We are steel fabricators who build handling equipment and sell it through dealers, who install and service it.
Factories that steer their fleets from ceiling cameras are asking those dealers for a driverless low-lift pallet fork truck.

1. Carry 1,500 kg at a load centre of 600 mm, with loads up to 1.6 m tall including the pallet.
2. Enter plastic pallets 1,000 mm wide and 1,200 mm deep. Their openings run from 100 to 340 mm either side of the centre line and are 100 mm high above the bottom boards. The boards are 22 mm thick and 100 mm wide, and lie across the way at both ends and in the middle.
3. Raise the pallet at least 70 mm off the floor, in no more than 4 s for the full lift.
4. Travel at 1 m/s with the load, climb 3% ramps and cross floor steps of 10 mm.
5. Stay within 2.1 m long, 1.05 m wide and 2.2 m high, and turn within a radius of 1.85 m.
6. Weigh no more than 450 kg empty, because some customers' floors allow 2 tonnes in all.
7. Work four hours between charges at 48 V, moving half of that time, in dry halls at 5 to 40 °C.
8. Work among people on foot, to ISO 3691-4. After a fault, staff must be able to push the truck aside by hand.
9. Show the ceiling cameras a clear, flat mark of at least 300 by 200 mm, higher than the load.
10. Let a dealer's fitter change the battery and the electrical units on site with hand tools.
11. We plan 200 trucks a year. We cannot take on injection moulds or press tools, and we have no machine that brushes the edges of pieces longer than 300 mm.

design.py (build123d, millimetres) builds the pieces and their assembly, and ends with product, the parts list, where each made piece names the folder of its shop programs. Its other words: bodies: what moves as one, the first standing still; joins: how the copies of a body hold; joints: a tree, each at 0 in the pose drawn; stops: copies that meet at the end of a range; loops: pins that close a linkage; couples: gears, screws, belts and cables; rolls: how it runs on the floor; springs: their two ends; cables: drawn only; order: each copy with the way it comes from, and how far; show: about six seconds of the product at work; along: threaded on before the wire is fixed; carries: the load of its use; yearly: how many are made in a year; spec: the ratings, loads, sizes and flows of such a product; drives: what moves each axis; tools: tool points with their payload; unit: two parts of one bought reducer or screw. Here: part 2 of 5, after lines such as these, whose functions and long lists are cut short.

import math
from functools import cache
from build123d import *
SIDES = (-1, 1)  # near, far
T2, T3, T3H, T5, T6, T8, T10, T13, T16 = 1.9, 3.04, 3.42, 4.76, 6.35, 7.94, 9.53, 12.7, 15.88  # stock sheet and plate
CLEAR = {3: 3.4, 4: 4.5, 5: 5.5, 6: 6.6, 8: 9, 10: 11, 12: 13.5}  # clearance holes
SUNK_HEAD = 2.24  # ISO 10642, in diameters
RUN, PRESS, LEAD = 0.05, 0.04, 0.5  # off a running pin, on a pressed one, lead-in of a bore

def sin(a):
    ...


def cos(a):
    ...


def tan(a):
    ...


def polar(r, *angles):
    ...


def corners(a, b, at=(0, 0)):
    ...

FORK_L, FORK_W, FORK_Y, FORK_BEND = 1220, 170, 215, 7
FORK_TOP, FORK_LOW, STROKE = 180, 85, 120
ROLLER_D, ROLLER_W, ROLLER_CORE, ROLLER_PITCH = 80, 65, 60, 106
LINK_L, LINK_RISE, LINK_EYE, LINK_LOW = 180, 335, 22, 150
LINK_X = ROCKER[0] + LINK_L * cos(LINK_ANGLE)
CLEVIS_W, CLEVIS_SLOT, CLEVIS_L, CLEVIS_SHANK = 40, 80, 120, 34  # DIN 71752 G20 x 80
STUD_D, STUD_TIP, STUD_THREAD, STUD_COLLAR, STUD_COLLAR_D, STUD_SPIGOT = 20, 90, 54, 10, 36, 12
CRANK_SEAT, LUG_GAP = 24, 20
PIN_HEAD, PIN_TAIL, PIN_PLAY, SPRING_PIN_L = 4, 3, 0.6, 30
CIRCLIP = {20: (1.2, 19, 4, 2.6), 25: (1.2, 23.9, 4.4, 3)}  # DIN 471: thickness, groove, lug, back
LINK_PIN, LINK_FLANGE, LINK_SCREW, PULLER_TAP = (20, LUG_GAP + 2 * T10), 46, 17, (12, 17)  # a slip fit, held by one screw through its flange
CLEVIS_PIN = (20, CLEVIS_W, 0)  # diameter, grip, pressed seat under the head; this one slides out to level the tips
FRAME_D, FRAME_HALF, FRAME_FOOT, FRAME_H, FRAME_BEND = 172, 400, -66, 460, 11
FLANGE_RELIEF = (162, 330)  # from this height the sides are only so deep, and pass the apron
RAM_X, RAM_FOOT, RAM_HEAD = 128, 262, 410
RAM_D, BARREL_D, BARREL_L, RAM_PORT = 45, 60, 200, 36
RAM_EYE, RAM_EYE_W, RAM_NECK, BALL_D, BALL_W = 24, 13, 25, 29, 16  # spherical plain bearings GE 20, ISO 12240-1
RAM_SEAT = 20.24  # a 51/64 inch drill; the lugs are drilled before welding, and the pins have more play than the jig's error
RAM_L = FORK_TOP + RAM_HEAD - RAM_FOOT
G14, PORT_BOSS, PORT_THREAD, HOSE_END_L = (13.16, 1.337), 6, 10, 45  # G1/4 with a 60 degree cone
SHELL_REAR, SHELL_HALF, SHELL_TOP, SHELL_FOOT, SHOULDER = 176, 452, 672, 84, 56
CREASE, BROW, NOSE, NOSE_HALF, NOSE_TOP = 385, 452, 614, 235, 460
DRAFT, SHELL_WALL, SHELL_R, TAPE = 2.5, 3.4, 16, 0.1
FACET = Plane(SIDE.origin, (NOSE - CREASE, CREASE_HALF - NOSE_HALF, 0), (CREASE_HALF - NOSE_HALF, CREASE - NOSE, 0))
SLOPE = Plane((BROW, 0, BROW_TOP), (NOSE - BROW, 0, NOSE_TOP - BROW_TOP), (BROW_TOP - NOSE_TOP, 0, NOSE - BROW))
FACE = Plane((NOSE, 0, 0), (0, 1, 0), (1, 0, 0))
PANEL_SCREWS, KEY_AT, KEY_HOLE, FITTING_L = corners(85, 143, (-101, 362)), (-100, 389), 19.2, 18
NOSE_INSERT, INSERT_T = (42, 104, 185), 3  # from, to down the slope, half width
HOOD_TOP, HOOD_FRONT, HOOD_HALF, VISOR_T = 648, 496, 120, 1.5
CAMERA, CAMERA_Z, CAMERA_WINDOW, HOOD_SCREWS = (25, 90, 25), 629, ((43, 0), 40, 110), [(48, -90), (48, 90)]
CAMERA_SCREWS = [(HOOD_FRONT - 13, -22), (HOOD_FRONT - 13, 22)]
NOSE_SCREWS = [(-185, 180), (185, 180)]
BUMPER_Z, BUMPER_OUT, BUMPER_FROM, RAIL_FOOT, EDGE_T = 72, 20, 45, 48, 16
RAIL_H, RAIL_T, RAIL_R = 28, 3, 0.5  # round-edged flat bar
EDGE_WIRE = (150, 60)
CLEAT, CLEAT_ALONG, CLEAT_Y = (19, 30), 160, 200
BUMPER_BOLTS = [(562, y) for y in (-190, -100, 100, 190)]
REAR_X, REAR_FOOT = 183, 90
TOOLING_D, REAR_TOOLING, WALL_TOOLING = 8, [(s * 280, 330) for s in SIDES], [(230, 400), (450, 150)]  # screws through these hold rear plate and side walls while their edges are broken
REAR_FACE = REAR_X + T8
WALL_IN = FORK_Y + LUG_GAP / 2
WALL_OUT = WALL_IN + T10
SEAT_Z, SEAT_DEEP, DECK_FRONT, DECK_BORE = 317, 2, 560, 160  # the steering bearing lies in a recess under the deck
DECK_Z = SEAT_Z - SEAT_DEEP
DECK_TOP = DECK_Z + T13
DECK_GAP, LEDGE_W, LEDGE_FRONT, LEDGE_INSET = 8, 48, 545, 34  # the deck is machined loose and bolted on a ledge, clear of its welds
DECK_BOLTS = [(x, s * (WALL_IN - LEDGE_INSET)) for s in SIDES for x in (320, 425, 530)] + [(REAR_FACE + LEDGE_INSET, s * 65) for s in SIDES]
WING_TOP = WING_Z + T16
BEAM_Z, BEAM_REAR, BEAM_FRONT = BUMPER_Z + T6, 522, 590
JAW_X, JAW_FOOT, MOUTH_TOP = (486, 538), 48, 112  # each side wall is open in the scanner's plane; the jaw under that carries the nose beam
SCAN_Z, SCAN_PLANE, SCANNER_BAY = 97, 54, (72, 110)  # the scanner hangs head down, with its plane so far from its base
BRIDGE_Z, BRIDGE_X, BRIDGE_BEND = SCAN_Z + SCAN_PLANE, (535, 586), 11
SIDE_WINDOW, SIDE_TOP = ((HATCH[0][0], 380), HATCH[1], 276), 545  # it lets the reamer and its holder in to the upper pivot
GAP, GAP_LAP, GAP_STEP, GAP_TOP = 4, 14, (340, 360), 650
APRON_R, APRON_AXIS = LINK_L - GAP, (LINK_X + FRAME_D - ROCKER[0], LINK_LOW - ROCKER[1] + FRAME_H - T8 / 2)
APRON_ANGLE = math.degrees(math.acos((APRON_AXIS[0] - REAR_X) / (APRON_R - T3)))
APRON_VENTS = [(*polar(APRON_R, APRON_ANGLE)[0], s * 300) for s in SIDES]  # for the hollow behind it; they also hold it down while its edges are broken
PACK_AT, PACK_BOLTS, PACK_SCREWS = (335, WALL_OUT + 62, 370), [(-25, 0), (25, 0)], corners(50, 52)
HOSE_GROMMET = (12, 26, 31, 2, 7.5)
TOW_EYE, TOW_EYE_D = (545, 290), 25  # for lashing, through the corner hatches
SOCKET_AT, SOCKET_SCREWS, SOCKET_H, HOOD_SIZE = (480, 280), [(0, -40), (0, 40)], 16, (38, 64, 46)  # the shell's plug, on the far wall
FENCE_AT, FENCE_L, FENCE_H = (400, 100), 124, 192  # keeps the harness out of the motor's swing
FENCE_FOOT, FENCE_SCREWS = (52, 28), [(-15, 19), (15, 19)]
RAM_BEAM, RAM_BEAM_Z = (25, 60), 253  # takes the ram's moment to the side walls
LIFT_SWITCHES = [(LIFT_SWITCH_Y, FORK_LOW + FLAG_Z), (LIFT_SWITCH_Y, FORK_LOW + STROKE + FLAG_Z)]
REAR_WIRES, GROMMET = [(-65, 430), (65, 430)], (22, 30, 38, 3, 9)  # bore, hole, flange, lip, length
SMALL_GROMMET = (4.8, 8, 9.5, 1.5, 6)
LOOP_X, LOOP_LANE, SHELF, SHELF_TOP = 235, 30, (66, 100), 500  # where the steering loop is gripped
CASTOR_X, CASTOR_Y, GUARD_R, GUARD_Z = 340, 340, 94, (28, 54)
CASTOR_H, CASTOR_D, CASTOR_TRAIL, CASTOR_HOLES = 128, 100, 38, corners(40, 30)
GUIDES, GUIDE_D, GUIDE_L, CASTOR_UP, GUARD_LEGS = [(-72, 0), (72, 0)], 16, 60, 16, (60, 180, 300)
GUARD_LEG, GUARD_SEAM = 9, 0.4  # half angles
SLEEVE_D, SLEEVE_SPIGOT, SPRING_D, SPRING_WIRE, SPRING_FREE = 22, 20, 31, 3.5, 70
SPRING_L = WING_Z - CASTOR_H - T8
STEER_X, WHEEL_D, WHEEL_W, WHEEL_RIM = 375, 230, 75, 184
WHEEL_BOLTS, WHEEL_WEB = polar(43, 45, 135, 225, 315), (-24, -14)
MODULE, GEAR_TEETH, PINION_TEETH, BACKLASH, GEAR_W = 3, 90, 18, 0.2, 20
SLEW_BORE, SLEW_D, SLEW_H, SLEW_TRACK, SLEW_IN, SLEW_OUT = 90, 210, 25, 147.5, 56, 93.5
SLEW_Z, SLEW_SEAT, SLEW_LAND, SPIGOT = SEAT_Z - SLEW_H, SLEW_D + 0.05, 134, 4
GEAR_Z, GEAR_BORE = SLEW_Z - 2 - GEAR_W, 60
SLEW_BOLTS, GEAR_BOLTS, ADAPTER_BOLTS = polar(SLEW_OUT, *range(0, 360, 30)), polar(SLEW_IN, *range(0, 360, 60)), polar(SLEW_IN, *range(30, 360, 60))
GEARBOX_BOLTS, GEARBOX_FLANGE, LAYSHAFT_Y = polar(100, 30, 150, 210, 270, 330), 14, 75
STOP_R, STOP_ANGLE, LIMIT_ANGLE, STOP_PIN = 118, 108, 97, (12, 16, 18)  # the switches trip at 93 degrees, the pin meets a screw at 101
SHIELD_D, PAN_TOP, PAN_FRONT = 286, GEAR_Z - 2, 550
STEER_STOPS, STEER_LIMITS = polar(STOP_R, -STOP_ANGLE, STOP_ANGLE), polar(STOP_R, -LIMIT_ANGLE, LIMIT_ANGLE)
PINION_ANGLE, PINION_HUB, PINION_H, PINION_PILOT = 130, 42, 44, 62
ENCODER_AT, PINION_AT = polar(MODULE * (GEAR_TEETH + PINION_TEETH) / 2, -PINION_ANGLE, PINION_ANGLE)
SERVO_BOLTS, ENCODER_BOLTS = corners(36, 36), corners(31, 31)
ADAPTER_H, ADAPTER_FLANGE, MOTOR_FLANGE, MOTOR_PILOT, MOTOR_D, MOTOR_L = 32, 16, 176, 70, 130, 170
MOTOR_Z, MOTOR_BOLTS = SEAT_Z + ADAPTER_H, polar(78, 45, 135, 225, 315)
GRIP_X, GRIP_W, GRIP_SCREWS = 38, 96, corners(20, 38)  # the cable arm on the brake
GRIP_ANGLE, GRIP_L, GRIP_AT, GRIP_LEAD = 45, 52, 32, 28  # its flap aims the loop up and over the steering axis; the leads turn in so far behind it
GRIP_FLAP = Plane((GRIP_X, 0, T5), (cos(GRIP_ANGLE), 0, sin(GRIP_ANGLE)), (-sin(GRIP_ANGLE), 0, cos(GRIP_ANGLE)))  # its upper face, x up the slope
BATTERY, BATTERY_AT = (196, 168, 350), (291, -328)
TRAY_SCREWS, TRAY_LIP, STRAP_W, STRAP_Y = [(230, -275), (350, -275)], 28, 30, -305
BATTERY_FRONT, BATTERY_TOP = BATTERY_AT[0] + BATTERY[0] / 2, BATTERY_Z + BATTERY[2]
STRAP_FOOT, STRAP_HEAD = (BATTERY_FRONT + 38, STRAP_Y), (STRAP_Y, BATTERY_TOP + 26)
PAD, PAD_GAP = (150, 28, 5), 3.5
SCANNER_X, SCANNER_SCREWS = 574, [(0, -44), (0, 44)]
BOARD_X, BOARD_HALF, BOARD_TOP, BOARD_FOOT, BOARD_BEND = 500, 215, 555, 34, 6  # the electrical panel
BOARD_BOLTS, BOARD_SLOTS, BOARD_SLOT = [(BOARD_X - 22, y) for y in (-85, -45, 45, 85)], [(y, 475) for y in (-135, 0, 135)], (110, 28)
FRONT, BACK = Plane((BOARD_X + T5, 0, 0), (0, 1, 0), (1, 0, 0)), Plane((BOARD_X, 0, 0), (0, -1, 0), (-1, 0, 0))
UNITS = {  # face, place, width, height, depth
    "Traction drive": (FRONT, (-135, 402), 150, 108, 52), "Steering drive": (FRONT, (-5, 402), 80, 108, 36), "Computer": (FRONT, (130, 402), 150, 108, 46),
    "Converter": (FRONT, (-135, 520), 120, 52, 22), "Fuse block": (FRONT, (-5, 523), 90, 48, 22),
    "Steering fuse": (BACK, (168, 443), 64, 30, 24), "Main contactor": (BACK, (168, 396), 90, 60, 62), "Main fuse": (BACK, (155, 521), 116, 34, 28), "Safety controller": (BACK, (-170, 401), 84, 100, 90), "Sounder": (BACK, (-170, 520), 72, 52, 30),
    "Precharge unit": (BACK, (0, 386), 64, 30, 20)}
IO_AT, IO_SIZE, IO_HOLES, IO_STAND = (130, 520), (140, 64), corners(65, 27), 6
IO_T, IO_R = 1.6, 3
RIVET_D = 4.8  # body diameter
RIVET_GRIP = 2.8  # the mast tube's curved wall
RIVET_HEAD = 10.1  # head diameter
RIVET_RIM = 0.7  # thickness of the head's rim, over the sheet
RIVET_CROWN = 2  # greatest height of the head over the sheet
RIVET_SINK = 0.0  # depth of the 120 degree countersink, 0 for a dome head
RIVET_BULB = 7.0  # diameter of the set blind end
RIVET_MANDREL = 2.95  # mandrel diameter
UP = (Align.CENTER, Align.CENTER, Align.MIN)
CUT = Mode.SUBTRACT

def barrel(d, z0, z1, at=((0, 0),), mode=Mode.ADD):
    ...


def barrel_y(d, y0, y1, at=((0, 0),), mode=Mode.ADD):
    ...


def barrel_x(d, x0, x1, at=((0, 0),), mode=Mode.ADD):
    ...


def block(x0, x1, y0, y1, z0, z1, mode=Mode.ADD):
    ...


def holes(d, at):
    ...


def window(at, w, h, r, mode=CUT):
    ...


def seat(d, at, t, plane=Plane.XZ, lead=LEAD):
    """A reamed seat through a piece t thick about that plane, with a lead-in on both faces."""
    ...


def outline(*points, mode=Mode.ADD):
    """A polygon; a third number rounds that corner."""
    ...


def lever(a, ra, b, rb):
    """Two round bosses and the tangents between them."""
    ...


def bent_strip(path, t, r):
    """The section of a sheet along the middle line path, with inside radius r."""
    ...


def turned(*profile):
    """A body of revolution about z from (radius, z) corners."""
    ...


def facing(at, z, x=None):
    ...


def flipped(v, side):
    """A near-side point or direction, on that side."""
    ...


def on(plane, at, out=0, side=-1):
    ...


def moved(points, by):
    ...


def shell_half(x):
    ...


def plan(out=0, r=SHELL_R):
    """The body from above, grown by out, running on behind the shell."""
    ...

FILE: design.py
HOOD_FOOT = (HOOD_FRONT - BROW) / SLOPE.x_dir.X  # down the slope
VISOR_X = (BROW + 12 + HOOD_FRONT) / 2


@cache
def make_nose_insert():
    (top, low, half), notch = NOSE_INSERT, HOOD_HALF + 0.5
    with BuildPart() as insert:
        with BuildSketch():
            outline((top, -half, 5), (low, -half, 5), (low, half, 5), (top, half, 5), (top, notch), (HOOD_FOOT + 0.5, notch), (HOOD_FOOT + 0.5, -notch), (top, -notch))
        extrude(amount=INSERT_T)
    return insert.part


@cache
def make_camera_hood():
    with BuildPart() as hood:
        block(BROW + 12, HOOD_FRONT, -HOOD_HALF, HOOD_HALF, SLOPE.from_local_coords((HOOD_FOOT - 2, 0)).Z, HOOD_TOP)
        split(bisect_by=SLOPE.offset(TAPE / 2))
        block(HOOD_FRONT - CAMERA[0] - 1.5, HOOD_FRONT, -CAMERA[1] / 2 - 0.5, CAMERA[1] / 2 + 0.5, NOSE_TOP, CAMERA_Z + CAMERA[2] / 2, CUT)
        with Locations(*[(x, y, HOOD_TOP) for x, y in CAMERA_SCREWS]):
            CounterBoreHole(CLEAR[3] / 2, 3.25, 3.2, 10)
        with Locations(*[on(SLOPE, p) for p in HOOD_SCREWS]):
            Cylinder(1.4, 26, mode=CUT)
    return hood.part


@cache
def make_camera_visor():
    with BuildPart() as visor:
        with BuildSketch():
            RectangleRounded(HOOD_FRONT - BROW - 12, 2 * HOOD_HALF, 1)
            holes(6.5, moved(CAMERA_SCREWS, (-VISOR_X, 0)))  # over the camera's screws
        extrude(amount=VISOR_T)
    return visor.part


# Bumper


def bumper_band(out0, out1, start=BUMPER_FROM):
    """A band round the nose, from start along each corner facet."""
    ends = [FACET.from_local_coords((start, 0, out)) for out in (100, -60)]
    with BuildSketch() as band:
        add(plan(out1))
        add(plan(out0, SHELL_R if out0 > -SHELL_R else 0), mode=CUT)
        outline((ends[1].X, ends[1].Y), (ends[0].X, ends[0].Y), (NOSE + 100, ends[0].Y), (NOSE + 100, -ends[0].Y), (ends[0].X, -ends[0].Y), (ends[1].X, -ends[1].Y), mode=Mode.INTERSECT)
    return band.sketch


CLEAT_OUT = BUMPER_OUT - CLEAT[0] / 2
CLEATS = [on(plane, (u, 0), CLEAT_OUT, s) for s in SIDES for plane, u in ((FACET, CLEAT_ALONG), (FACE, -CLEAT_Y))]
CLEAT_BOLTS = [(p.position.X, p.position.Y) for p in CLEATS]


@cache
def make_bumper_plate():
    with BuildPart() as plate:
        with BuildSketch():
            add(bumper_band(-6, BUMPER_OUT))
            add(bumper_band(-28, 0, 115))
            outline((BUMPER_BOLTS[0][0] - 20, -NOSE_HALF - 40), (NOSE - 10, -NOSE_HALF + 10), (NOSE - 10, NOSE_HALF - 10), (BUMPER_BOLTS[0][0] - 20, NOSE_HALF + 40))
            with Locations((NOSE + 2, 0)):
                SlotOverall(330, 14, rotation=90, mode=CUT)
            for s in SIDES:
                for u, length in ((235, 100),):
                    middle, way = flipped(FACET.from_local_coords((u, 0, 1)), s), flipped(FACET.x_dir, s)
                    with Locations((middle.X, middle.Y)):
                        SlotOverall(length, 16, rotation=math.degrees(math.atan2(way.Y, way.X)), mode=CUT)
            window((SCANNER_X - SCANNER_BAY[0] / 2, 0), 2 * SCANNER_BAY[0] + 8, SCANNER_BAY[0], 6)  # for the scanner's head
            holes(CLEAR[6], BUMPER_BOLTS)
            holes(CLEAR[6], CLEAT_BOLTS)
        extrude(amount=T6)
    return plate.part


@cache
def make_bumper_rail():
    with BuildPart() as rail:
        extrude(bumper_band(BUMPER_OUT, BUMPER_OUT + RAIL_T), amount=RAIL_H, dir=(0, 0, 1))
        fillet([e for e in rail.edges().filter_by(Plane.XY) if e.length > 2 * RAIL_T], RAIL_R)
        barrel_x(SMALL_GROMMET[1], NOSE, NOSE + 2 * BUMPER_OUT, [(EDGE_WIRE[0], EDGE_WIRE[1] - RAIL_FOOT)], CUT)
    return rail.part


@cache
def make_rail_cleat():
    with BuildPart() as cleat:
        with BuildSketch():
            Rectangle(CLEAT[1], CLEAT[0])
            holes(6, [(0, 0)])
        extrude(amount=-T10)
    return cleat.part


# Chassis


@cache
def make_rear_plate():
    half, top = SHELL_HALF - 8, SHELL_TOP - 5.5
    with BuildPart() as plate:
        with BuildSketch(Plane.YZ):
            outline((-half, REAR_FOOT, 5), (half, REAR_FOOT, 5), (half, top - SHOULDER + 4, 10), (half - SHOULDER + 4, top, 10), (SHOULDER - 4 - half, top, 10), (-half, top - SHOULDER + 4, 10))
            for s in SIDES:  # ways for the cranks and the upper links
                window((s * FORK_Y, LINK_LOW - 15), LUG_GAP + 5, 160, 6)
                window((s * FORK_Y, LINK_LOW + LINK_RISE), LUG_GAP + 5, 130, 6)
            holes(HOSE_GROMMET[1], [PACK_AT[1:]])
            holes(GROMMET[1], REAR_WIRES)
            holes(12, LIFT_SWITCHES)
            holes(6, [STRAP_HEAD])
            holes(TOOLING_D, REAR_TOOLING)
        extrude(amount=T8)
    return plate.part


@cache
def make_gap_guard():
    low, high = FRAME_D - GAP_LAP, FLANGE_RELIEF[0] - GAP_LAP
    with BuildPart() as guard:
        with BuildSketch(Plane.XZ):
            outline((REAR_X, REAR_FOOT), (REAR_X, GAP_TOP), (high, GAP_TOP, 10), (high, GAP_STEP[1], 10), (low, GAP_STEP[0], 10), (low, REAR_FOOT, 10))
        extrude(amount=T3 / 2, both=True)
    return guard.part


@cache
def make_gap_apron():  # about its axis, from its lower edge on +x
    with BuildPart() as apron:
        with BuildSketch(Plane.XZ):
            with Locations((APRON_R - T3 / 2, 0)):
                Rectangle(T3, 2 * (FRAME_HALF + GAP))
        revolve(axis=Axis.Z, revolution_arc=2 * APRON_ANGLE)
        with Locations(*[facing(p, (*p[:2], 0)) for p in APRON_VENTS]):
            Cylinder(CLEAR[5] / 2, 3 * T3, mode=CUT)
    return apron.part


LINK_PINS = [(LINK_X, LINK_LOW), (LINK_X, LINK_LOW + LINK_RISE)]


@cache
def make_side_wall():
    with BuildPart() as wall:
        with BuildSketch(Plane.XZ):
            low, high = LINK_LOW - 36, LINK_LOW + LINK_RISE + 36
            (root, tip), front = JAW_X, BRIDGE_X[1]
            outline((REAR_FACE, low), (405, low, 20), (460, JAW_FOOT, 20), (tip, JAW_FOOT, 8), (tip, BEAM_Z), (root, BEAM_Z, 4), (root, MOUTH_TOP, 12), (front, MOUTH_TOP, 8),
                    (front, 300, 20), (DECK_FRONT + 6, DECK_TOP + 10, 5), (460, DECK_TOP + 10, 20), (290, high, 20), (REAR_FACE, high))
            holes(TOW_EYE_D, [TOW_EYE])
            holes(TOOLING_D, WALL_TOOLING)
            holes(6, moved(LINK_PINS, (LINK_SCREW, 0)))
            holes(4, moved(SOCKET_SCREWS, SOCKET_AT))
            holes(CLEAR[10], moved(PACK_BOLTS, PACK_AT[::2]))
        extrude(amount=T10 / 2, both=True)
        seat(LINK_PIN[0], LINK_PINS, T10)
    return wall.part


@cache
def make_deck_ledge():
    with BuildPart() as ledge:
        with BuildSketch():
            outline((REAR_FACE, -WALL_IN, 8), (LEDGE_FRONT, -WALL_IN), (LEDGE_FRONT, WALL_IN), (REAR_FACE, WALL_IN, 8))
            window((LEDGE_FRONT, 0), 2 * (LEDGE_FRONT - REAR_FACE - LEDGE_W), 2 * (WALL_IN - LEDGE_W), 15)
            holes(10, DECK_BOLTS)
        extrude(amount=T13)
    return ledge.part


FENCES = [Pos(FENCE_AT[0], s * FENCE_AT[1], DECK_TOP) * Rot(0, 0, 90 - 90 * s) for s in SIDES]
FENCE_TAPS = [(FENCE_AT[0] + x, s * (FENCE_AT[1] + y)) for s in SIDES for x, y in FENCE_SCREWS]
DECK_TAPS = {  # thread: places about the steering axis
    8: SLEW_BOLTS, 12: STEER_STOPS, 5: moved(ENCODER_BOLTS, ENCODER_AT), 6: moved(SERVO_BOLTS, PINION_AT) + moved(BOARD_BOLTS + FENCE_TAPS, (-STEER_X, 0))}


@cache
def make_deck():
    rear = REAR_FACE + DECK_GAP
    with BuildPart() as deck:
        with BuildSketch():
            window(((rear + DECK_FRONT) / 2 - STEER_X, 0), DECK_FRONT - rear, 2 * (WALL_IN - DECK_GAP), 6, Mode.ADD)
            holes(DECK_BORE, [(0, 0)])
            holes(PINION_PILOT, [PINION_AT, ENCODER_AT])
            holes(CLEAR[10], moved(DECK_BOLTS, (-STEER_X, 0)))
            holes(12, STEER_LIMITS)
            for d, at in DECK_TAPS.items():
                holes(d, at)
        extrude(amount=T13)
        add(turned((0, 0), (SLEW_SEAT / 2 + LEAD, 0), (SLEW_SEAT / 2, LEAD), (SLEW_SEAT / 2, SEAT_DEEP), (0, SEAT_DEEP)), mode=CUT)
    return deck.part


@cache
def make_harness_fence():
    hem, half = 3 * T3, FENCE_L / 2
    with BuildPart() as fence:
        with BuildSketch(Plane.XZ):
            outline((-half, hem, 5), (half, hem, 5), (half, FENCE_H, 12), (-half, FENCE_H, 12))
            with Locations((0, FENCE_H / 2 + 12)), GridLocations(45, 35, 3, 5):  # for cable ties
                Circle(3, mode=CUT)
        extrude(amount=T3 / 2, both=True)
        with BuildSketch(Plane.YZ):
            add(bent_strip([(0, hem + 1), (0, T3 / 2), (FENCE_FOOT[1], T3 / 2)], T3, T3))
        extrude(amount=FENCE_FOOT[0] / 2, both=True)
        barrel(CLEAR[6], 0, T3, FENCE_SCREWS, CUT)
    return fence.part


@cache
def make_link_lug():
    with BuildPart() as lug:
        with BuildSketch(Plane.XZ):
            outline((REAR_FACE - LINK_X, -72), (REAR_FACE - LINK_X + 14, -72), (25, -22, 20), (25, 22, 20), (REAR_FACE - LINK_X + 14, 72), (REAR_FACE - LINK_X, 72))
            outline((-80, -80), (40, -80), (40, REAR_FOOT + 4 - LINK_LOW), (-80, REAR_FOOT + 4 - LINK_LOW), mode=CUT)
        extrude(amount=T10 / 2, both=True)
        seat(LINK_PIN[0], [(0, 0)], T10)
    return lug.part


@cache
def make_foot_lug():
    with BuildPart() as lug:
        with BuildSketch(Plane.XZ):
            outline((REAR_X - RAM_X, -52), (REAR_X - RAM_X, 19), (-22, 19, 14), (-22, -20, 16), (30, -52, 10))
            holes(6, [(LINK_SCREW, 0)])
        extrude(amount=T10 / 2, both=True)
        seat(RAM_SEAT, [(0, 0)], T10)
    return lug.part


@cache
def make_ram_beam():
    with BuildPart() as beam:
        Box(RAM_BEAM[0], 2 * WALL_IN, RAM_BEAM[1])
    return beam.part


@cache
def make_loop_shelf():
    with BuildPart() as shelf:
        with BuildSketch():
            (deep, wide), back = SHELF, REAR_FACE - LOOP_X
            outline((back, -wide / 2), (back + deep, -wide / 2, 12), (back + deep, wide / 2, 12), (back, wide / 2))
            holes(20, [(0, 0)])  # M20 x 1.5
            holes(12, [(0, s * LOOP_LANE) for s in SIDES])  # M12 x 1.5
        extrude(amount=T8)
    return shelf.part


WING_TAPS = {12: moved(GUIDES, (CASTOR_X, -CASTOR_Y)), 6: [STRAP_FOOT], 5: TRAY_SCREWS}


@cache
def make_wing():
    with BuildPart() as wing:
        with BuildSketch():
            edge = SHELL_WALL + 1.5
            outline((REAR_FACE, -WALL_OUT), (REAR_FACE, edge - shell_half(REAR_FACE)), (CREASE - 8, edge - shell_half(CREASE - 8), 5), (460, -355, 10), (460, -WALL_OUT))
            for d, at in WING_TAPS.items():
                holes(d, at)
        extrude(amount=T16 / 2, both=True)
    return wing.part


@cache
def make_side_plate():
    rear = (REAR_FACE - CREASE + (SHELL_WALL + T8) * sin(DRAFT)) / cos(DRAFT)
    with BuildPart() as plate:
        with BuildSketch():
            outline((rear, WING_TOP), (-7, WING_TOP), (-7, SIDE_TOP, 8), (rear, SIDE_TOP))
            window(*SIDE_WINDOW, 15)
            holes(6, PANEL_SCREWS)
        extrude(amount=T8 / 2, both=True)
    return plate.part


SCANNER_TAPS = moved(SCANNER_SCREWS, (SCANNER_X, 0))


@cache
def make_nose_beam():
    half, ear = WALL_OUT + 8, JAW_X[0] + 4
    with BuildPart() as beam:
        with BuildSketch(Plane.XY.offset(BEAM_Z)):
            near = [(BEAM_REAR, 80 - half, 20), (ear, 40 - half, 20), (ear, -half, 4), (BEAM_FRONT, -half, 4)]
            outline(*near, *[(x, -y, r) for x, y, r in near[::-1]])
            window((SCANNER_X + SCANNER_BAY[0] / 2, 0), 2 * SCANNER_BAY[0], SCANNER_BAY[1], 15)  # for the scanner's head, and a driver on its screws
            holes(6, BUMPER_BOLTS)
        extrude(amount=T6)
    return beam.part


@cache
def make_scanner_bridge():
    (rear, front), upright, level = BRIDGE_X, NOSE - SHELL_WALL - T6 / 2, BRIDGE_Z + T6 / 2
    with BuildPart() as bridge:
        with BuildSketch(Plane.XY.offset(BRIDGE_Z)):
            window(((rear + front) / 2, 0), front - rear, 2 * WALL_IN, 4, Mode.ADD)
            holes(5, SCANNER_TAPS)
        extrude(amount=T6)
        for y, z in NOSE_SCREWS:  # tabs for the shell
            with BuildSketch(Plane.XZ.offset(-y)):
                add(bent_strip([(front - 1, level), (upright, level), (upright, z + 12)], T6, BRIDGE_BEND))
            extrude(amount=22, both=True)
        barrel_x(6, upright - T6, NOSE, NOSE_SCREWS, CUT)
    return bridge.part


@cache
def make_castor_carrier():
    with BuildPart() as carrier:
        with BuildSketch():
            Circle(GUARD_R - 0.1)
            holes(8, CASTOR_HOLES)
        extrude(amount=T8)
        seat(SLEEVE_SPIGOT, GUIDES, T8, Plane.XY.offset(T8 / 2))
    return carrier.part


@cache
def make_castor_guard():
    with BuildPart() as guard:
        with BuildSketch(Plane.XZ.rotated((0, 0, GUARD_SEAM))):
            outline((GUARD_R, GUARD_Z[0]), (GUARD_R + T3, GUARD_Z[0]), (GUARD_R + T3, CASTOR_H + 3), (GUARD_R, CASTOR_H + 3))
        revolve(axis=Axis.Z, revolution_arc=360 - 2 * GUARD_SEAM)
        with BuildSketch(Plane.XY.offset(GUARD_Z[1])):  # open between the legs
            for a in GUARD_LEGS:
                outline((0, 0), *polar(2 * GUARD_R, a + GUARD_LEG, a + 60, a + 120 - GUARD_LEG))
        extrude(amount=CASTOR_H, mode=CUT)
    return guard.part


@cache
def make_guide_sleeve():
    top, r, spigot, bore = SPRING_L - CASTOR_UP, SLEEVE_D / 2, (SLEEVE_SPIGOT + PRESS) / 2, (GUIDE_D + 0.2) / 2
    with BuildPart() as sleeve:
        add(turned((bore, -T8), (spigot - LEAD, -T8), (spigot, LEAD - T8), (spigot, 0), (r, 0), (r, top - LEAD), (r - LEAD, top), (bore, top)))
    return sleeve.part


@cache
def make_castor_spring():
    with BuildPart() as spring:
        barrel(SPRING_D, 0, SPRING_L)
        Hole(SPRING_D / 2 - SPRING_WIRE)
    return spring.part


# Steering


def involute_wheel(teeth):
    """Spur teeth of MODULE at 20 degrees, one of them on +x."""
    pitch = MODULE * teeth / 2
    base, tip, root = pitch * cos(20), pitch + MODULE, pitch - 1.25 * MODULE

    def half_angle(r):
        a = math.acos(min(base / r, 1))
        return math.degrees((math.pi * MODULE - 2 * BACKLASH) / 4 / pitch + tan(20) - math.radians(20) - math.tan(a) + a)

    start = max(base, root)
    radii = [start, (start + tip) / 2 - 0.4, tip]
    edges = []
    for middle in (360 * k / teeth for k in range(teeth)):
        up, down = ([polar(r, middle + s * half_angle(r))[0] for r in radii] for s in SIDES)
        gap = polar(root, middle + half_angle(start), middle + 360 / teeth - half_angle(start))
        gap = [down[0], *gap, polar(start, middle + 360 / teeth - half_angle(start))[0]] if root < base else gap
        edges += [Edge.make_three_point_arc(*up), Edge.make_line(up[-1], down[-1]), Edge.make_three_point_arc(*down[::-1]), *map(Edge.make_line, gap, gap[1:])]
    return Face(Wire(edges))


@cache
def make_steering_gear():
    top = SLEW_Z - GEAR_Z
    with BuildPart() as gear:
        extrude(involute_wheel(GEAR_TEETH), amount=GEAR_W, dir=(0, 0, 1))
        add(turned((0, GEAR_W), (SLEW_LAND / 2, GEAR_W), (SLEW_LAND / 2, top), (SLEW_BORE / 2 - 0.02, top), (SLEW_BORE / 2 - 0.02, top + SPIGOT - LEAD), (SLEW_BORE / 2 - 0.02 - LEAD, top + SPIGOT), (0, top + SPIGOT)))
        barrel(GEAR_BORE, 0, top + SPIGOT, mode=CUT)
        barrel(CLEAR[8], 0, top, GEAR_BOLTS, CUT)
        barrel(15, 0, 9, GEAR_BOLTS, CUT)
        barrel(10, 0, GEAR_W, GEARBOX_BOLTS, CUT)
        barrel(STOP_PIN[0], 0, GEAR_W, [(STOP_R, 0)], CUT)
    return gear.part


@cache
def make_stop_pin():
    spigot, r, top, end = (STOP_PIN[0] + PRESS) / 2, STOP_PIN[1] / 2, STOP_PIN[2], 1 - GEAR_W
    with BuildPart() as pin:
        add(turned((0, end), (spigot - 1, end), (spigot, end + 1), (spigot, 0), (r, 0), (r, top - LEAD), (r - LEAD, top), (0, top)))
    return pin.part


@cache
def make_gear_shield():  # turns with the gear and closes the pan
    with BuildPart() as shield:
        with BuildSketch():
            Circle(SHIELD_D / 2)
            holes(GEAR_BORE + 0.4, [(0, 0)])
            holes(CLEAR[10], GEARBOX_BOLTS)
        extrude(amount=T2)
    return shield.part


@cache
def make_gear_pan():
    level = PAN_TOP - T3 / 2
    with BuildPart() as pan:
        with BuildSketch(Plane.XZ):
            add(bent_strip([(REAR_FACE + RAM_BEAM[0], level), (PAN_FRONT, level), (PAN_FRONT, DECK_Z - 1)], T3, T3))
        extrude(amount=WALL_IN, both=True)
        barrel(SHIELD_D + 6, PAN_TOP - T3, PAN_TOP, [(STEER_X, 0)], CUT)
        barrel_x(10, PAN_FRONT - T3, PAN_FRONT + T3, [(0, GEAR_Z + GEAR_W * 0.7)], CUT)  # for the grease gun
    return pan.part


PINION_W, PINION_SCREW_Z, KEYWAY = GEAR_W, 33, (6, 12.8)  # DIN 6885


@cache
def make_steering_pinion():
    with BuildPart() as pinion:
        extrude(involute_wheel(PINION_TEETH), amount=PINION_W, dir=(0, 0, 1))
        barrel(PINION_HUB, 0, PINION_H)
        barrel(20, 0, PINION_H, mode=CUT)
        block(0, KEYWAY[1], -KEYWAY[0] / 2, KEYWAY[0] / 2, 0, PINION_H, CUT)
        barrel_y(6, 0, PINION_HUB, [(0, PINION_SCREW_Z)], CUT)
    return pinion.part


FEELER_W, FEELER_H, FEELER_HUB, FEELER_SCREW_Z, FEELER_FLAT = 12, 36, 30, 28, 4  # the set screw bears on the shaft's flat


@cache
def make_measuring_gear():
    with BuildPart() as gear:
        extrude(involute_wheel(PINION_TEETH), amount=FEELER_W, dir=(0, 0, 1))
        barrel(FEELER_HUB, 0, FEELER_H)
        barrel(10, 0, FEELER_H, mode=CUT)
        barrel_y(5, 0, FEELER_HUB, [(0, FEELER_SCREW_Z)], CUT)
    return gear.part


@cache
def make_motor_adapter():
    spigot, neck = SLEW_BORE / 2 - 0.02, ADAPTER_H - ADAPTER_FLANGE
    with BuildPart() as adapter:
        add(turned((MOTOR_PILOT / 2, -SPIGOT), (spigot - LEAD, -SPIGOT), (spigot, LEAD - SPIGOT), (spigot, 0), (SLEW_LAND / 2, 0), (SLEW_LAND / 2, neck), (MOTOR_FLANGE / 2, neck),
                   (MOTOR_FLANGE / 2, ADAPTER_H - LEAD), (MOTOR_FLANGE / 2 - LEAD, ADAPTER_H), (MOTOR_PILOT / 2 + LEAD, ADAPTER_H), (MOTOR_PILOT / 2, ADAPTER_H - LEAD)))
        barrel(CLEAR[8], 0, ADAPTER_H, ADAPTER_BOLTS, CUT)
        barrel(15, ADAPTER_H - 9, ADAPTER_H, ADAPTER_BOLTS, CUT)
        barrel(8, neck, ADAPTER_H, MOTOR_BOLTS, CUT)
    return adapter.part


@cache
def make_cable_arm():  # from the brake's back
    knee, edge = GRIP_X + T5 / 2 * tan(GRIP_ANGLE / 2), GRIP_FLAP.from_local_coords((GRIP_L, 0, -T5 / 2))
    with BuildPart() as arm:
        with BuildSketch(Plane.XZ):
            add(bent_strip([(-30, T5 / 2), (knee, T5 / 2), (edge.X, edge.Z)], T5, T5))
        extrude(amount=GRIP_W / 2, both=True)
        with BuildSketch():  # round the encoder
            window((-30, 0), 120, 60, 30, Mode.ADD)
        extrude(amount=T5, mode=CUT)
        barrel(CLEAR[5], 0, T5, GRIP_SCREWS, CUT)
        with Locations(GRIP_FLAP):
            barrel(20, -T5, 0, [(GRIP_AT, 0)], CUT)  # M20 x 1.5
            barrel(12, -T5, 0, [(GRIP_AT, s * LOOP_LANE) for s in SIDES], CUT)  # M12 x 1.5
    return arm.part


# Battery holder and electrical panel


@cache
def make_battery_tray():
    (x, y), half = BATTERY_AT, BATTERY[1] / 2 + 1 + T3H / 2
    with BuildPart() as tray:
        with BuildSketch(Plane.YZ.offset(x)):
            add(bent_strip([(y - half, TRAY_LIP), (y - half, T3H / 2), (y + half, T3H / 2), (y + half, TRAY_LIP)], T3H, T3H))
        extrude(amount=BATTERY[0] / 2 - 4, both=True)
        barrel(16, 0, T3H, WING_TAPS[12][:1], CUT)
        with Locations(*[(*p, T3H) for p in TRAY_SCREWS]):
            CounterSinkHole(CLEAR[5] / 2, SUNK_HEAD * 5 / 2, T3H, 90)
    return tray.part


@cache
def make_battery_strap():
    front, top = BATTERY_FRONT + 3 + T3 / 2, BATTERY_TOP + PAD_GAP + T3 / 2
    with BuildPart() as strap:
        with BuildSketch(Plane.XZ.offset(-STRAP_Y)):
            add(bent_strip([(STRAP_FOOT[0] + 12, WING_TOP + T3 / 2), (front, WING_TOP + T3 / 2), (front, top), (REAR_FACE + T3 / 2, top), (REAR_FACE + T3 / 2, STRAP_HEAD[1] + 12)], T3, T3))
        extrude(amount=STRAP_W / 2, both=True)
        barrel(CLEAR[6], WING_TOP, WING_TOP + T3, [STRAP_FOOT], CUT)
        barrel_x(CLEAR[6], REAR_FACE, REAR_FACE + T3, [STRAP_HEAD], CUT)
    return strap.part


def unit_holes(name):
    """Large units stand on four screws, small ones on two."""
    w, h = UNITS[name][2:4]
    return corners(w / 2 - 6, h / 2 - 8) if w > 140 else [(s * (w / 2 - 6), 0) for s in SIDES]


UNIT_SCREWS = {name: [on(face, p) for p in moved(unit_holes(name), at)] for name, (face, at, *_) in UNITS.items()}
BOARD_TAPS = {4: [(p.position.Y, p.position.Z) for places in UNIT_SCREWS.values() for p in places], 3: moved(IO_HOLES, IO_AT)}


@cache
def make_electrical_panel():
    with BuildPart() as panel:
        with BuildSketch(Plane.XZ):
            add(bent_strip([(BOARD_X - BOARD_FOOT, DECK_TOP + T5 / 2), (BOARD_X + T5 / 2, DECK_TOP + T5 / 2), (BOARD_X + T5 / 2, BOARD_TOP)], T5, BOARD_BEND))
        extrude(amount=BOARD_HALF, both=True)
        with BuildSketch(FRONT):
            for at in BOARD_SLOTS:
                window(at, *BOARD_SLOT, 14, Mode.ADD)
        extrude(amount=-T5, mode=CUT)
        for d, at in BOARD_TAPS.items():
            barrel_x(d, BOARD_X, BOARD_X + T5, at, CUT)
        barrel(CLEAR[6], DECK_TOP, DECK_TOP + T5, BOARD_BOLTS, CUT)
    return panel.part


@cache
def make_io_board():
    with BuildPart() as board:
        with BuildSketch():
            RectangleRounded(*IO_SIZE, IO_R)
            holes(3.2, IO_HOLES)
        extrude(amount=IO_T)
    return board.part


# Bought: standard parts

CAP = {3: (5.5, 2.5), 4: (7, 3), 5: (8.5, 4), 6: (10, 5), 8: (13, 6), 10: (16, 8), 12: (18, 10)}  # ISO 4762: head, key

HEX = {6: (10, 4), 8: (13, 5.3), 10: (16, 6.4), 12: (18, 7.5), 16: (24, 10)}  # across flats, head


def hexagon(flats, z0, z1, mode=Mode.ADD):
    extrude(Plane.XY.offset(z0) * Face(Wire.make_polygon(polar(flats / 2 / cos(30), *range(0, 360, 60)))), amount=z1 - z0, dir=(0, 0, 1), mode=mode)


@cache
def make_cap_screw(d, length):
    head, key = CAP[d]
    with BuildPart() as screw:
        add(turned((0, -length), (d / 2 - 0.1 * d, -length), (d / 2, 0.1 * d - length), (d / 2, 0), (head / 2, 0), (head / 2, 0.9 * d), (head / 2 - 0.1 * d, d), (0, d)))
        hexagon(key, 0.45 * d, d, CUT)
    return screw.part


@cache
def make_button_screw(length):  # ISO 7380, M6
    with BuildPart() as screw:
        add(turned((0, -length), (2.4, -length), (3, 0.6 - length), (3, 0), (5.25, 0), (5.25, 0.5), (4.3, 2), (2.6, 3.3), (0, 3.3)))
        hexagon(4, 1.2, 3.3, CUT)
    return screw.part


@cache
def make_hex_bolt(d, length):
    with BuildPart() as bolt:
        barrel(d, -length, 0)
        hexagon(HEX[d][0], 0, HEX[d][1])
    return bolt.part


@cache
def make_set_screw(d, length):
    with BuildPart() as screw:
        add(turned((0, -length), (0.3 * d, -length), (d / 2, 0.2 * d - length), (d / 2, 0), (0, 0)))
        hexagon(d / 2, -0.6 * d, 0, CUT)
    return screw.part


@cache
def make_tapping_screw():
    with BuildPart() as screw:
        add(turned((0, -13), (0.35, -13), (1.75, -10.2), (1.75, 0), (3.3, 0), (3.3, 1.7), (2.2, 2.9), (0, 2.9)))
        block(-1.8, 1.8, -0.4, 0.4, 1.4, 3, CUT)
        block(-0.4, 0.4, -1.8, 1.8, 1.4, 3, CUT)
    return screw.part


@cache
def make_nut(d, flats, h):
    with BuildPart() as nut:
        hexagon(flats, 0, h)
        Hole(d / 2)
    return nut.part


@cache
def make_ring(bore, d, h):
    with BuildPart() as ring:
        barrel(d, 0, h)
        Hole(bore / 2)
    return ring.part


@cache
def make_flanged_bush(bore, length):
    with BuildPart() as bush:
        barrel(bore + 3, 1.5 - length, 0)
        barrel(bore + 10, 0, 1.5)
        Hole(bore / 2)
    return bush.part


@cache
def make_circlip(d):
    t, groove, lug, back = CIRCLIP[d]
    with BuildPart() as ring:
        with BuildSketch():
            with Locations((0, 0.2 * back)):
                Circle(groove / 2 + 0.8 * back)
            with Locations((0, -groove / 2)):
                Rectangle(0.58 * d, 2 * lug)
            Circle(groove / 2 + lug, mode=Mode.INTERSECT)
            Circle(groove / 2, mode=CUT)
            Rectangle(0.18 * d, d, align=(Align.CENTER, Align.MAX), mode=CUT)
            holes(1.7, polar(groove / 2 + lug / 2, -109, -71))
        extrude(amount=t)
    return ring.part


@cache
def make_spring_pin():  # ISO 8752, from z = 0 down
    with BuildPart() as pin:
        barrel(4, -SPRING_PIN_L, 0)
        chamfer(pin.edges().filter_by(GeomType.CIRCLE), 0.75, 0.4)
        Hole(1.2)
        block(-0.24, 0.24, -4, 0, -SPRING_PIN_L, 0, CUT)
    return pin.part


@cache
def make_sunk_screw(d, length):  # ISO 10642
    r, head = d / 2, SUNK_HEAD * d / 2
    with BuildPart() as screw:
        add(turned((0, -length), (0.8 * r, -length), (r, 0.2 * r - length), (r, r - head), (head, 0), (0, 0)))
        hexagon(d - 2, -0.44 * d, 0, CUT)
    return screw.part


@cache
def make_key():  # DIN 6885 A 6 x 6 x 28, standing along z
    with BuildPart() as key:
        with BuildSketch(Plane.YZ):
            SlotOverall(28, 6, rotation=90)
        extrude(amount=6)
    return key.part


@cache
def make_shoulder_screw():  # ISO 7379, 16 x 60, M12
    with BuildPart() as screw:
        add(turned((0, -18), (4.8, -18), (6, -16.8), (6, -3.5), (4.7, -3.5), (4.7, 0), (GUIDE_D / 2, 0), (GUIDE_D / 2, GUIDE_L), (12, GUIDE_L), (12, GUIDE_L + 11), (0, GUIDE_L + 11)))
        hexagon(8, GUIDE_L + 5, GUIDE_L + 11, CUT)
    return screw.part


def make_rivet_body():
    bore, back = RIVET_MANDREL / 2, -RIVET_GRIP
    with BuildPart() as body:
        with BuildSketch(Plane.XZ):
            with BuildLine():
                Polyline((RIVET_HEAD / 2, RIVET_RIM), (RIVET_HEAD / 2, 0), (RIVET_D / 2, -RIVET_SINK), (RIVET_D / 2, back))
                Spline((RIVET_D / 2, back), (RIVET_BULB / 2, back - 0.4 * RIVET_D), (0.54 * RIVET_D, back - RIVET_D), tangents=((1, 0), (-0.2, -1)))  # swollen by the mandrel
                Polyline((0.54 * RIVET_D, back - RIVET_D), (bore, back - RIVET_D), (bore, RIVET_CROWN))
                ThreePointArc((bore, RIVET_CROWN), (0.32 * RIVET_HEAD, RIVET_RIM + 0.72 * (RIVET_CROWN - RIVET_RIM)), (RIVET_HEAD / 2, RIVET_RIM))
            make_face()
        revolve(axis=Axis.Z)
    return body.part


def make_rivet_mandrel():
    top, tail = 0.3 * RIVET_CROWN, -RIVET_GRIP - RIVET_D
    with BuildPart() as mandrel:
        with Locations((0, 0, (top + tail) / 2)):
            Cylinder(RIVET_MANDREL / 2, top - tail)  # broken off inside the head
        with Locations((0, 0, tail - 0.2 * RIVET_D)):
            Cylinder(0.46 * RIVET_D, 0.4 * RIVET_D)
        fillet(mandrel.edges().group_by(Axis.Z)[0], 0.25 * RIVET_D)
    return mandrel.part


@cache
def make_standoff():
    with BuildPart() as standoff:
        hexagon(5.5, 0, IO_STAND)
        barrel(3, -4.5, 0)
        barrel(3, 1, IO_STAND, mode=CUT)
    return standoff.part


@cache
def make_clevis():  # its pin at the origin, its shank along -x
    half = CLEVIS_W / 2
    with BuildPart() as clevis:
        with BuildSketch(Plane.XZ):
            outline((25, -half, 15), (25, half, 15), (-CLEVIS_SLOT - 15, half), (-CLEVIS_SLOT - 15, -half))
            holes(CLEVIS_PIN[0], [(0, 0)])
        extrude(amount=half, both=True)
        barrel_x(CLEVIS_SHANK, -CLEVIS_L, -CLEVIS_SLOT)
        block(-CLEVIS_SLOT, 26, -10.15, 10.15, -half, half, CUT)
        barrel_x(STUD_D, -CLEVIS_L, -CLEVIS_SLOT, mode=CUT)
    return clevis.part


# Bought: wheels and castors


@cache
def make_roller_core():
    with BuildPart() as core:
        barrel(ROLLER_CORE, -ROLLER_W / 2, ROLLER_W / 2)
        Hole(20.5)
        for z in (-ROLLER_W / 2, ROLLER_W / 2 - 14):
            barrel(47 - 0.015, z, z + 14, mode=CUT)  # 6204, pressed: N7
    return core.part


def tyre(d, bore, width, edge):
    with BuildPart() as tread:
        barrel(d, -width / 2, width / 2)
        fillet(tread.edges().filter_by(GeomType.CIRCLE), edge)
        Hole(bore / 2)
    return tread.part


@cache
def make_roller_tyre():
    return tyre(ROLLER_D, ROLLER_CORE, ROLLER_W, 4)


@cache
def make_drive_tyre():
    return tyre(WHEEL_D, WHEEL_RIM, WHEEL_W, 10)


@cache
def make_drive_hub():
    with BuildPart() as hub:
        barrel_y(WHEEL_RIM, -WHEEL_W / 2, WHEEL_W / 2)
        barrel_y(WHEEL_RIM - 22, -WHEEL_W / 2, WHEEL_WEB[0], mode=CUT)
        barrel_y(WHEEL_RIM - 22, WHEEL_WEB[1], WHEEL_W / 2, mode=CUT)
        barrel_y(56, *WHEEL_WEB, mode=CUT)
        barrel_y(CLEAR[12], *WHEEL_WEB, WHEEL_BOLTS, CUT)
    return hub.part


CASTOR_AXLE = (-CASTOR_TRAIL, CASTOR_D / 2 - CASTOR_H)


@cache
def make_castor_plate():
    with BuildPart() as plate:
        with BuildSketch():
            RectangleRounded(100, 85, 7.5)
            holes(CLEAR[8], CASTOR_HOLES)
        extrude(amount=-3)
        add(turned((0, -3), (23, -3), (29.4, -7.8), (6, -7.8), (6, -15.7), (9, -15.7), (6, -18.7), (0, -18.7)))  # ball race and king pin
    return plate.part


@cache
def make_castor_fork():
    with BuildPart() as fork:
        with BuildSketch(Plane.YZ):
            add(bent_strip([(-23.25, -100), (-23.25, -14.25), (23.25, -14.25), (23.25, -100)], 2.5, 3.75))
        extrude(amount=CASTOR_D, both=True)
        with BuildSketch(Plane.XZ):
            lever((0, -16), 32, CASTOR_AXLE, 13)
        extrude(amount=30, both=True, mode=Mode.INTERSECT)
        add(turned((0, -13), (32, -13), (29.4, -8), (0, -8)))  # lower ball race
        barrel(12.2, -20, 0, mode=CUT)
        barrel_y(10, -32, 32, [CASTOR_AXLE])
        for s in SIDES:  # bolt head and nut
            with BuildSketch(Plane((CASTOR_AXLE[0], s * 24.5, CASTOR_AXLE[1]), (1, 0, 0), (0, s, 0))):
                RegularPolygon(8, 6, major_radius=False)
            extrude(amount=6.5)
    return fork.part


@cache
def make_castor_wheel():
    with BuildPart() as wheel:
        barrel_y(CASTOR_D, -16, 16, [CASTOR_AXLE])
        fillet(wheel.edges().filter_by(GeomType.CIRCLE), 5)
        for y in (-16, 7):
            barrel_y(68, y, y + 9, [CASTOR_AXLE], CUT)
        barrel_y(22, -21.8, 21.8, [CASTOR_AXLE])
        barrel_y(10.2, -22, 22, [CASTOR_AXLE], CUT)
    return wheel.part


# Bought: drive unit, about the steering axis with z from the floor

AXLE_AT, LAYSHAFT_AT = [(0, WHEEL_D / 2)], [(0, LAYSHAFT_Y)]
MESH_Z, SLEEVE_TOP, MOTOR_SHAFT = (240, 256), MOTOR_Z - 6, 42


def input_body(play=0):
    """Helical pinion, journal, ball bearing and hollow end of the gearbox's input."""
    for d, z0, z1 in ((29.6, *MESH_Z), (32, MESH_Z[1], SLEEVE_TOP), (47, 280, 294)):
        barrel(d + 2 * play, z0 - play, z1 + play, mode=CUT if play else Mode.ADD)


def layshaft_body(play=0):
    """Helical wheel, shaft and two taper roller bearings."""
    for d, z0, z1 in ((119.6, *MESH_Z), (25, 182, MESH_Z[0]), (47, 194, 209), (47, 216, 231)):
        barrel(d + 2 * play, z0 - play, z1 + play, LAYSHAFT_AT, CUT if play else Mode.ADD)


def output_body(play=0):
    """Wheel shaft and its two taper roller bearings."""
    for d, y0, y1 in ((45, 0, 60), (68, 16, 32), (30, 60, 106), (55, 92, 106)):
        barrel_y(d + 2 * play, y0 - play, y1 + play, AXLE_AT, CUT if play else Mode.ADD)


@cache
def make_gearbox_housing():
    under = GEAR_Z - T2 - GEARBOX_FLANGE
    with BuildPart() as housing:
        with BuildSketch(Plane.XY.offset(under)):
            Circle(112)
            with Locations(*LAYSHAFT_AT):
                Circle(67)
            holes(CLEAR[10], GEARBOX_BOLTS)
        extrude(amount=GEARBOX_FLANGE)
        with BuildSketch(Plane.XY.offset(WHEEL_D + 4)):
            lever((0, 0), 26, LAYSHAFT_AT[0], 67)
        extrude(amount=under - WHEEL_D - 4)
        with BuildSketch(Plane.XY.offset(WHEEL_D / 2)):
            window((0, 77), 76, 66, 14, Mode.ADD)
        extrude(amount=WHEEL_D / 2 + 4)
        add(facing((0, 0, WHEEL_D / 2), (0, 1, 0)) * turned((0, 8), (42, 8), (46, 44), (74, 44), (74, 96), (52, 114), (0, 114)))
        barrel(GEAR_BORE - 0.04, GEAR_Z - T2, 298)
        barrel_x(16, 30, 46, [(77, 205)])  # filler and breather
        barrel_y(138, 50, 90, AXLE_AT, CUT)  # oil room
        barrel(32, *MESH_Z, mode=CUT)
        for body in (input_body, layshaft_body, output_body):
            body(0.05)
    return housing.part


@cache
def make_gearbox_input():
    with BuildPart() as shaft:
        input_body()
        barrel(19, MOTOR_Z - MOTOR_SHAFT - 2, SLEEVE_TOP, mode=CUT)
        block(0, 12.3, -3, 3, MOTOR_Z - MOTOR_SHAFT - 2, SLEEVE_TOP, CUT)
    return shaft.part


@cache
def make_gearbox_layshaft():
    with BuildPart() as shaft:
        layshaft_body()
        with Locations((0, LAYSHAFT_Y, 160)):  # spiral bevel pinion
            Cone(6, 8.8, 22, align=UP)
    return shaft.part


@cache
def make_gearbox_output():
    with BuildPart() as shaft:
        output_body()
        add(facing((0, 0, WHEEL_D / 2), (0, 1, 0)) * turned((0, 52), (66, 52), (66, 65.8), (45, 68.4), (45, 62), (0, 62)))  # crown wheel
        barrel_y(112, WHEEL_WEB[1], 4, AXLE_AT)
        barrel_y(55.96, WHEEL_WEB[0] + 2, WHEEL_WEB[1], AXLE_AT)
        barrel_y(12, WHEEL_WEB[1], 4, moved(WHEEL_BOLTS, AXLE_AT[0]), CUT)
    return shaft.part


def slew_track(gap):
    r, v, middle = SLEW_TRACK / 2 + gap, 7, SLEW_H / 2
    return [(r, 0), (r, middle - v), (r + v, middle), (r, middle + v), (r, SLEW_H)]


@cache
def make_slew_outer():
    with BuildPart() as ring:
        add(turned(*slew_track(0.05), (SLEW_D / 2, SLEW_H), (SLEW_D / 2, 0)))
        barrel(CLEAR[8], 0, SLEW_H, SLEW_BOLTS, CUT)
        barrel(14, 0, 8.6, SLEW_BOLTS, CUT)
    return ring.part


@cache
def make_slew_inner():  # the crossed rollers are its ridge
    with BuildPart() as ring:
        add(turned(*slew_track(-0.05), (SLEW_BORE / 2, SLEW_H), (SLEW_BORE / 2, 0)))
        barrel(8, 0, SLEW_H, GEAR_BOLTS + ADAPTER_BOLTS, CUT)
    return ring.part


BRAKE_H, CODER_H = 43, 34  # above the motor


@cache
def make_motor_housing():  # from its flange
    with BuildPart() as housing:
        barrel(MOTOR_FLANGE, 0, 12)
        barrel(MOTOR_PILOT - 0.04, -4, 0)
        barrel(MOTOR_D - 10, 12, MOTOR_L)
        for z in range(30, MOTOR_L - 20, 14):  # fins
            barrel(MOTOR_D, z, z + 5)
        block(50, 88, -30, 30, 95, 150)  # terminal box
        barrel(20, 150, 162, [(75, 0)])
        barrel(108, 20, MOTOR_L - 20, mode=CUT)
        for d, z0, z1 in ((25.1, -4, MOTOR_L), (52.1, 4.95, 20), (47.1, MOTOR_L - 20, MOTOR_L - 5.95)):
            barrel(d, z0, z1, mode=CUT)
        barrel(CLEAR[8], 0, 12, MOTOR_BOLTS, CUT)
    return housing.part


@cache
def make_motor_stator():
    with BuildPart() as stator:
        barrel(108, 45, MOTOR_L - 45)
        barrel(100, 25, MOTOR_L - 25)  # end windings
        Hole(33)
    return stator.part


def key_seat(r, z):
    extrude(Plane.YZ.offset(r - 3.5) * Pos(0, z) * key_outline(), amount=6, mode=CUT)


def key_outline():
    with BuildSketch() as shape:
        SlotOverall(28, 6 - 0.03, rotation=90)  # width P9
    return shape.sketch


MOTOR_KEY_Z, SERVO_KEY_Z = -25, -36


@cache
def make_motor_rotor():  # with its two ball bearings
    with BuildPart() as rotor:
        for d, z0, z1 in ((18.99, -MOTOR_SHAFT, -4), (25, -4, MOTOR_L), (52, 5, 20), (64.6, 45, MOTOR_L - 45), (47, MOTOR_L - 20, MOTOR_L - 6), (14, MOTOR_L, MOTOR_L + BRAKE_H + CODER_H - 8)):
            barrel(d, z0, z1)
        key_seat(9.5, MOTOR_KEY_Z)
    return rotor.part


@cache
def make_brake_magnet():
    with BuildPart() as magnet:
        barrel(103, 0, BRAKE_H)
        barrel(80, 0, 8.4, mode=CUT)
        barrel(26, 0, BRAKE_H, mode=CUT)
        block(40, 60, -24, -10, 22, 36)  # plug
        barrel(5, BRAKE_H - 10, BRAKE_H, GRIP_SCREWS, CUT)
        barrel_y(8, -72, -48, [(0, 16)])  # workshop lever, which springs back and has no latch; drawn at rest as part of the magnet
        barrel_y(16, -88, -70, [(0, 16)])
    return magnet.part


@cache
def make_brake_disc():
    with BuildPart() as disc:
        barrel(77, 0.2, 8.2)
        barrel(24, 0.2, 20)
        Hole(7)
    return disc.part


@cache
def make_motor_encoder():
    with BuildPart() as encoder:
        barrel(58, 0, CODER_H)
        fillet(encoder.edges().group_by(Axis.Z)[-1], 3)
        barrel(14.2, 0, CODER_H - 6, mode=CUT)
        barrel_x(14, 20, 42, [(0, 18)])
    return encoder.part


def flange_case(side, bolts, d, shaft):
    """Square flange and pilot of a unit that stands on the deck, with the room for its shaft and bearing."""
    extrude(Face(Wire.make_rect(side, side)).fillet_2d(6, Face(Wire.make_rect(side, side)).vertices()), amount=8, dir=(0, 0, 1))
    barrel(PINION_PILOT - 0.04, -4, 0)
    barrel(d, 0, 8, bolts, CUT)
    barrel(shaft + 0.1, -4, 26, mode=CUT)
    barrel(shaft + 20.1, 9.95, 22.05, mode=CUT)


@cache
def make_servo_case():
    with BuildPart() as case:
        barrel(80, 8, 92)  # planetary head
        with BuildSketch(Plane.XY.offset(92)):
            RectangleRounded(60, 60, 8)
        extrude(amount=105)
        barrel(54, 197, 215)  # encoder
        barrel_x(18, 25, 46, [(0, 180)])
        flange_case(88, SERVO_BOLTS, CLEAR[6], 25)
    return case.part


@cache
def make_servo_shaft():
    with BuildPart() as shaft:
        for d, z0, z1 in ((19.99, -56, -6), (25, -6, 25), (45, 10, 22)):
            barrel(d, z0, z1)
        key_seat(10, SERVO_KEY_Z)
    return shaft.part


@cache
def make_encoder_case():
    with BuildPart() as case:
        barrel(58, 8, 58)
        barrel(14, 58, 72)
        flange_case(74, ENCODER_BOLTS, CLEAR[5], 10)
    return case.part


@cache
def make_encoder_shaft():
    with BuildPart() as shaft:
        barrel(9.99, -44, 25)
        barrel(30, 10, 22)
        block(-5, 5, FEELER_FLAT, 5, -44, -20, CUT)
    return shaft.part


# Bought: hydraulics

RAM_FLOOR, RAM_COLLAR = 32, 22


def eye_ball():
    with BuildPart() as ball:
        Sphere(BALL_D / 2, rotation=(90, 0, 0))
        Box(BALL_D, BALL_W, BALL_D, mode=Mode.INTERSECT)
    return ball.part


def ram_eye(z, to):  # its ball tilts 9 degrees, so the ram takes no side load; drawn as one with the eye
    half = RAM_EYE_W / 2
    barrel_y(2 * RAM_EYE, -half, half, [(0, z)])
    block(-RAM_EYE + 4, RAM_EYE - 4, -half, half, z, to)
    add(Pos(0, 0, z) * eye_ball())
    barrel_y(LINK_PIN[0], -BALL_W / 2, BALL_W / 2, [(0, z)], CUT)


RAM_MOUTH = facing((0, BARREL_D / 2, RAM_PORT), (0, 1, 0), (1, 0, 0))
PACK_MOUTH = facing((-60, 0, 0), (-1, 0, 0), (0, 1, 0))


def port(mouth):
    with Locations(mouth):
        add(turned((0, -3), (9.5, -3), (9.5, PORT_BOSS), (G14[0] / 2, PORT_BOSS), (G14[0] / 2, PORT_BOSS + PORT_THREAD), (0, PORT_BOSS + PORT_THREAD)))


@cache
def make_ram_barrel():  # from its foot pin
    with BuildPart() as tube:
        barrel(BARREL_D, RAM_NECK, BARREL_L)
        ram_eye(0, RAM_NECK)
        port(RAM_MOUTH)  # with the hose-burst valve in it
        barrel(RAM_D + 5.1, RAM_FLOOR - 0.5, RAM_FLOOR + RAM_COLLAR + STROKE + 0.5, mode=CUT)
        barrel(RAM_D + 0.1, RAM_FLOOR, BARREL_L, mode=CUT)  # gland with seal, guide strip and wiper
    return tube.part


@cache
def make_ram():
    foot = RAM_FLOOR + FORK_TOP - FORK_LOW
    with BuildPart() as ram:
        barrel(RAM_D, foot, RAM_L - RAM_NECK)
        barrel(RAM_D + 5, foot, foot + RAM_COLLAR)
        ram_eye(RAM_L, RAM_L - RAM_NECK)
    return ram.part


@cache
def make_hose_end():  # swivel nut and ferrule
    with BuildPart() as end:
        hexagon(19, 0, 15)
        barrel(11, 15, 19)
        barrel(17, 19, HOSE_END_L)
        barrel(G14[0], 0, PORT_THREAD - 1, mode=CUT)
    return end.part


def pack_flange(z0, z1):
    extrude(Plane.XY.offset(z0) * Face(Wire.make_rect(120, 124)).fillet_2d(10, Face(Wire.make_rect(120, 124)).vertices()), amount=z1 - z0, dir=(0, 0, 1))


@cache
def make_pack_block():  # gear pump, check valve, relief valve and restrictor
    with BuildPart() as manifold:
        pack_flange(-22, 22)
        barrel(60, -85, -22)  # the pump hangs in the tank
        barrel(6, -22, 22, PACK_SCREWS, CUT)
        barrel_y(10, -62, -42, PACK_BOLTS, CUT)
        barrel_y(20, 40, 62, [(10, 0)], CUT)
        port(PACK_MOUTH)
        barrel_y(22, 62, 100, [(-30, 0)])  # pressure sensor
        barrel_x(24, 60, 80, [(-25, 0)])  # relief valve
    return manifold.part
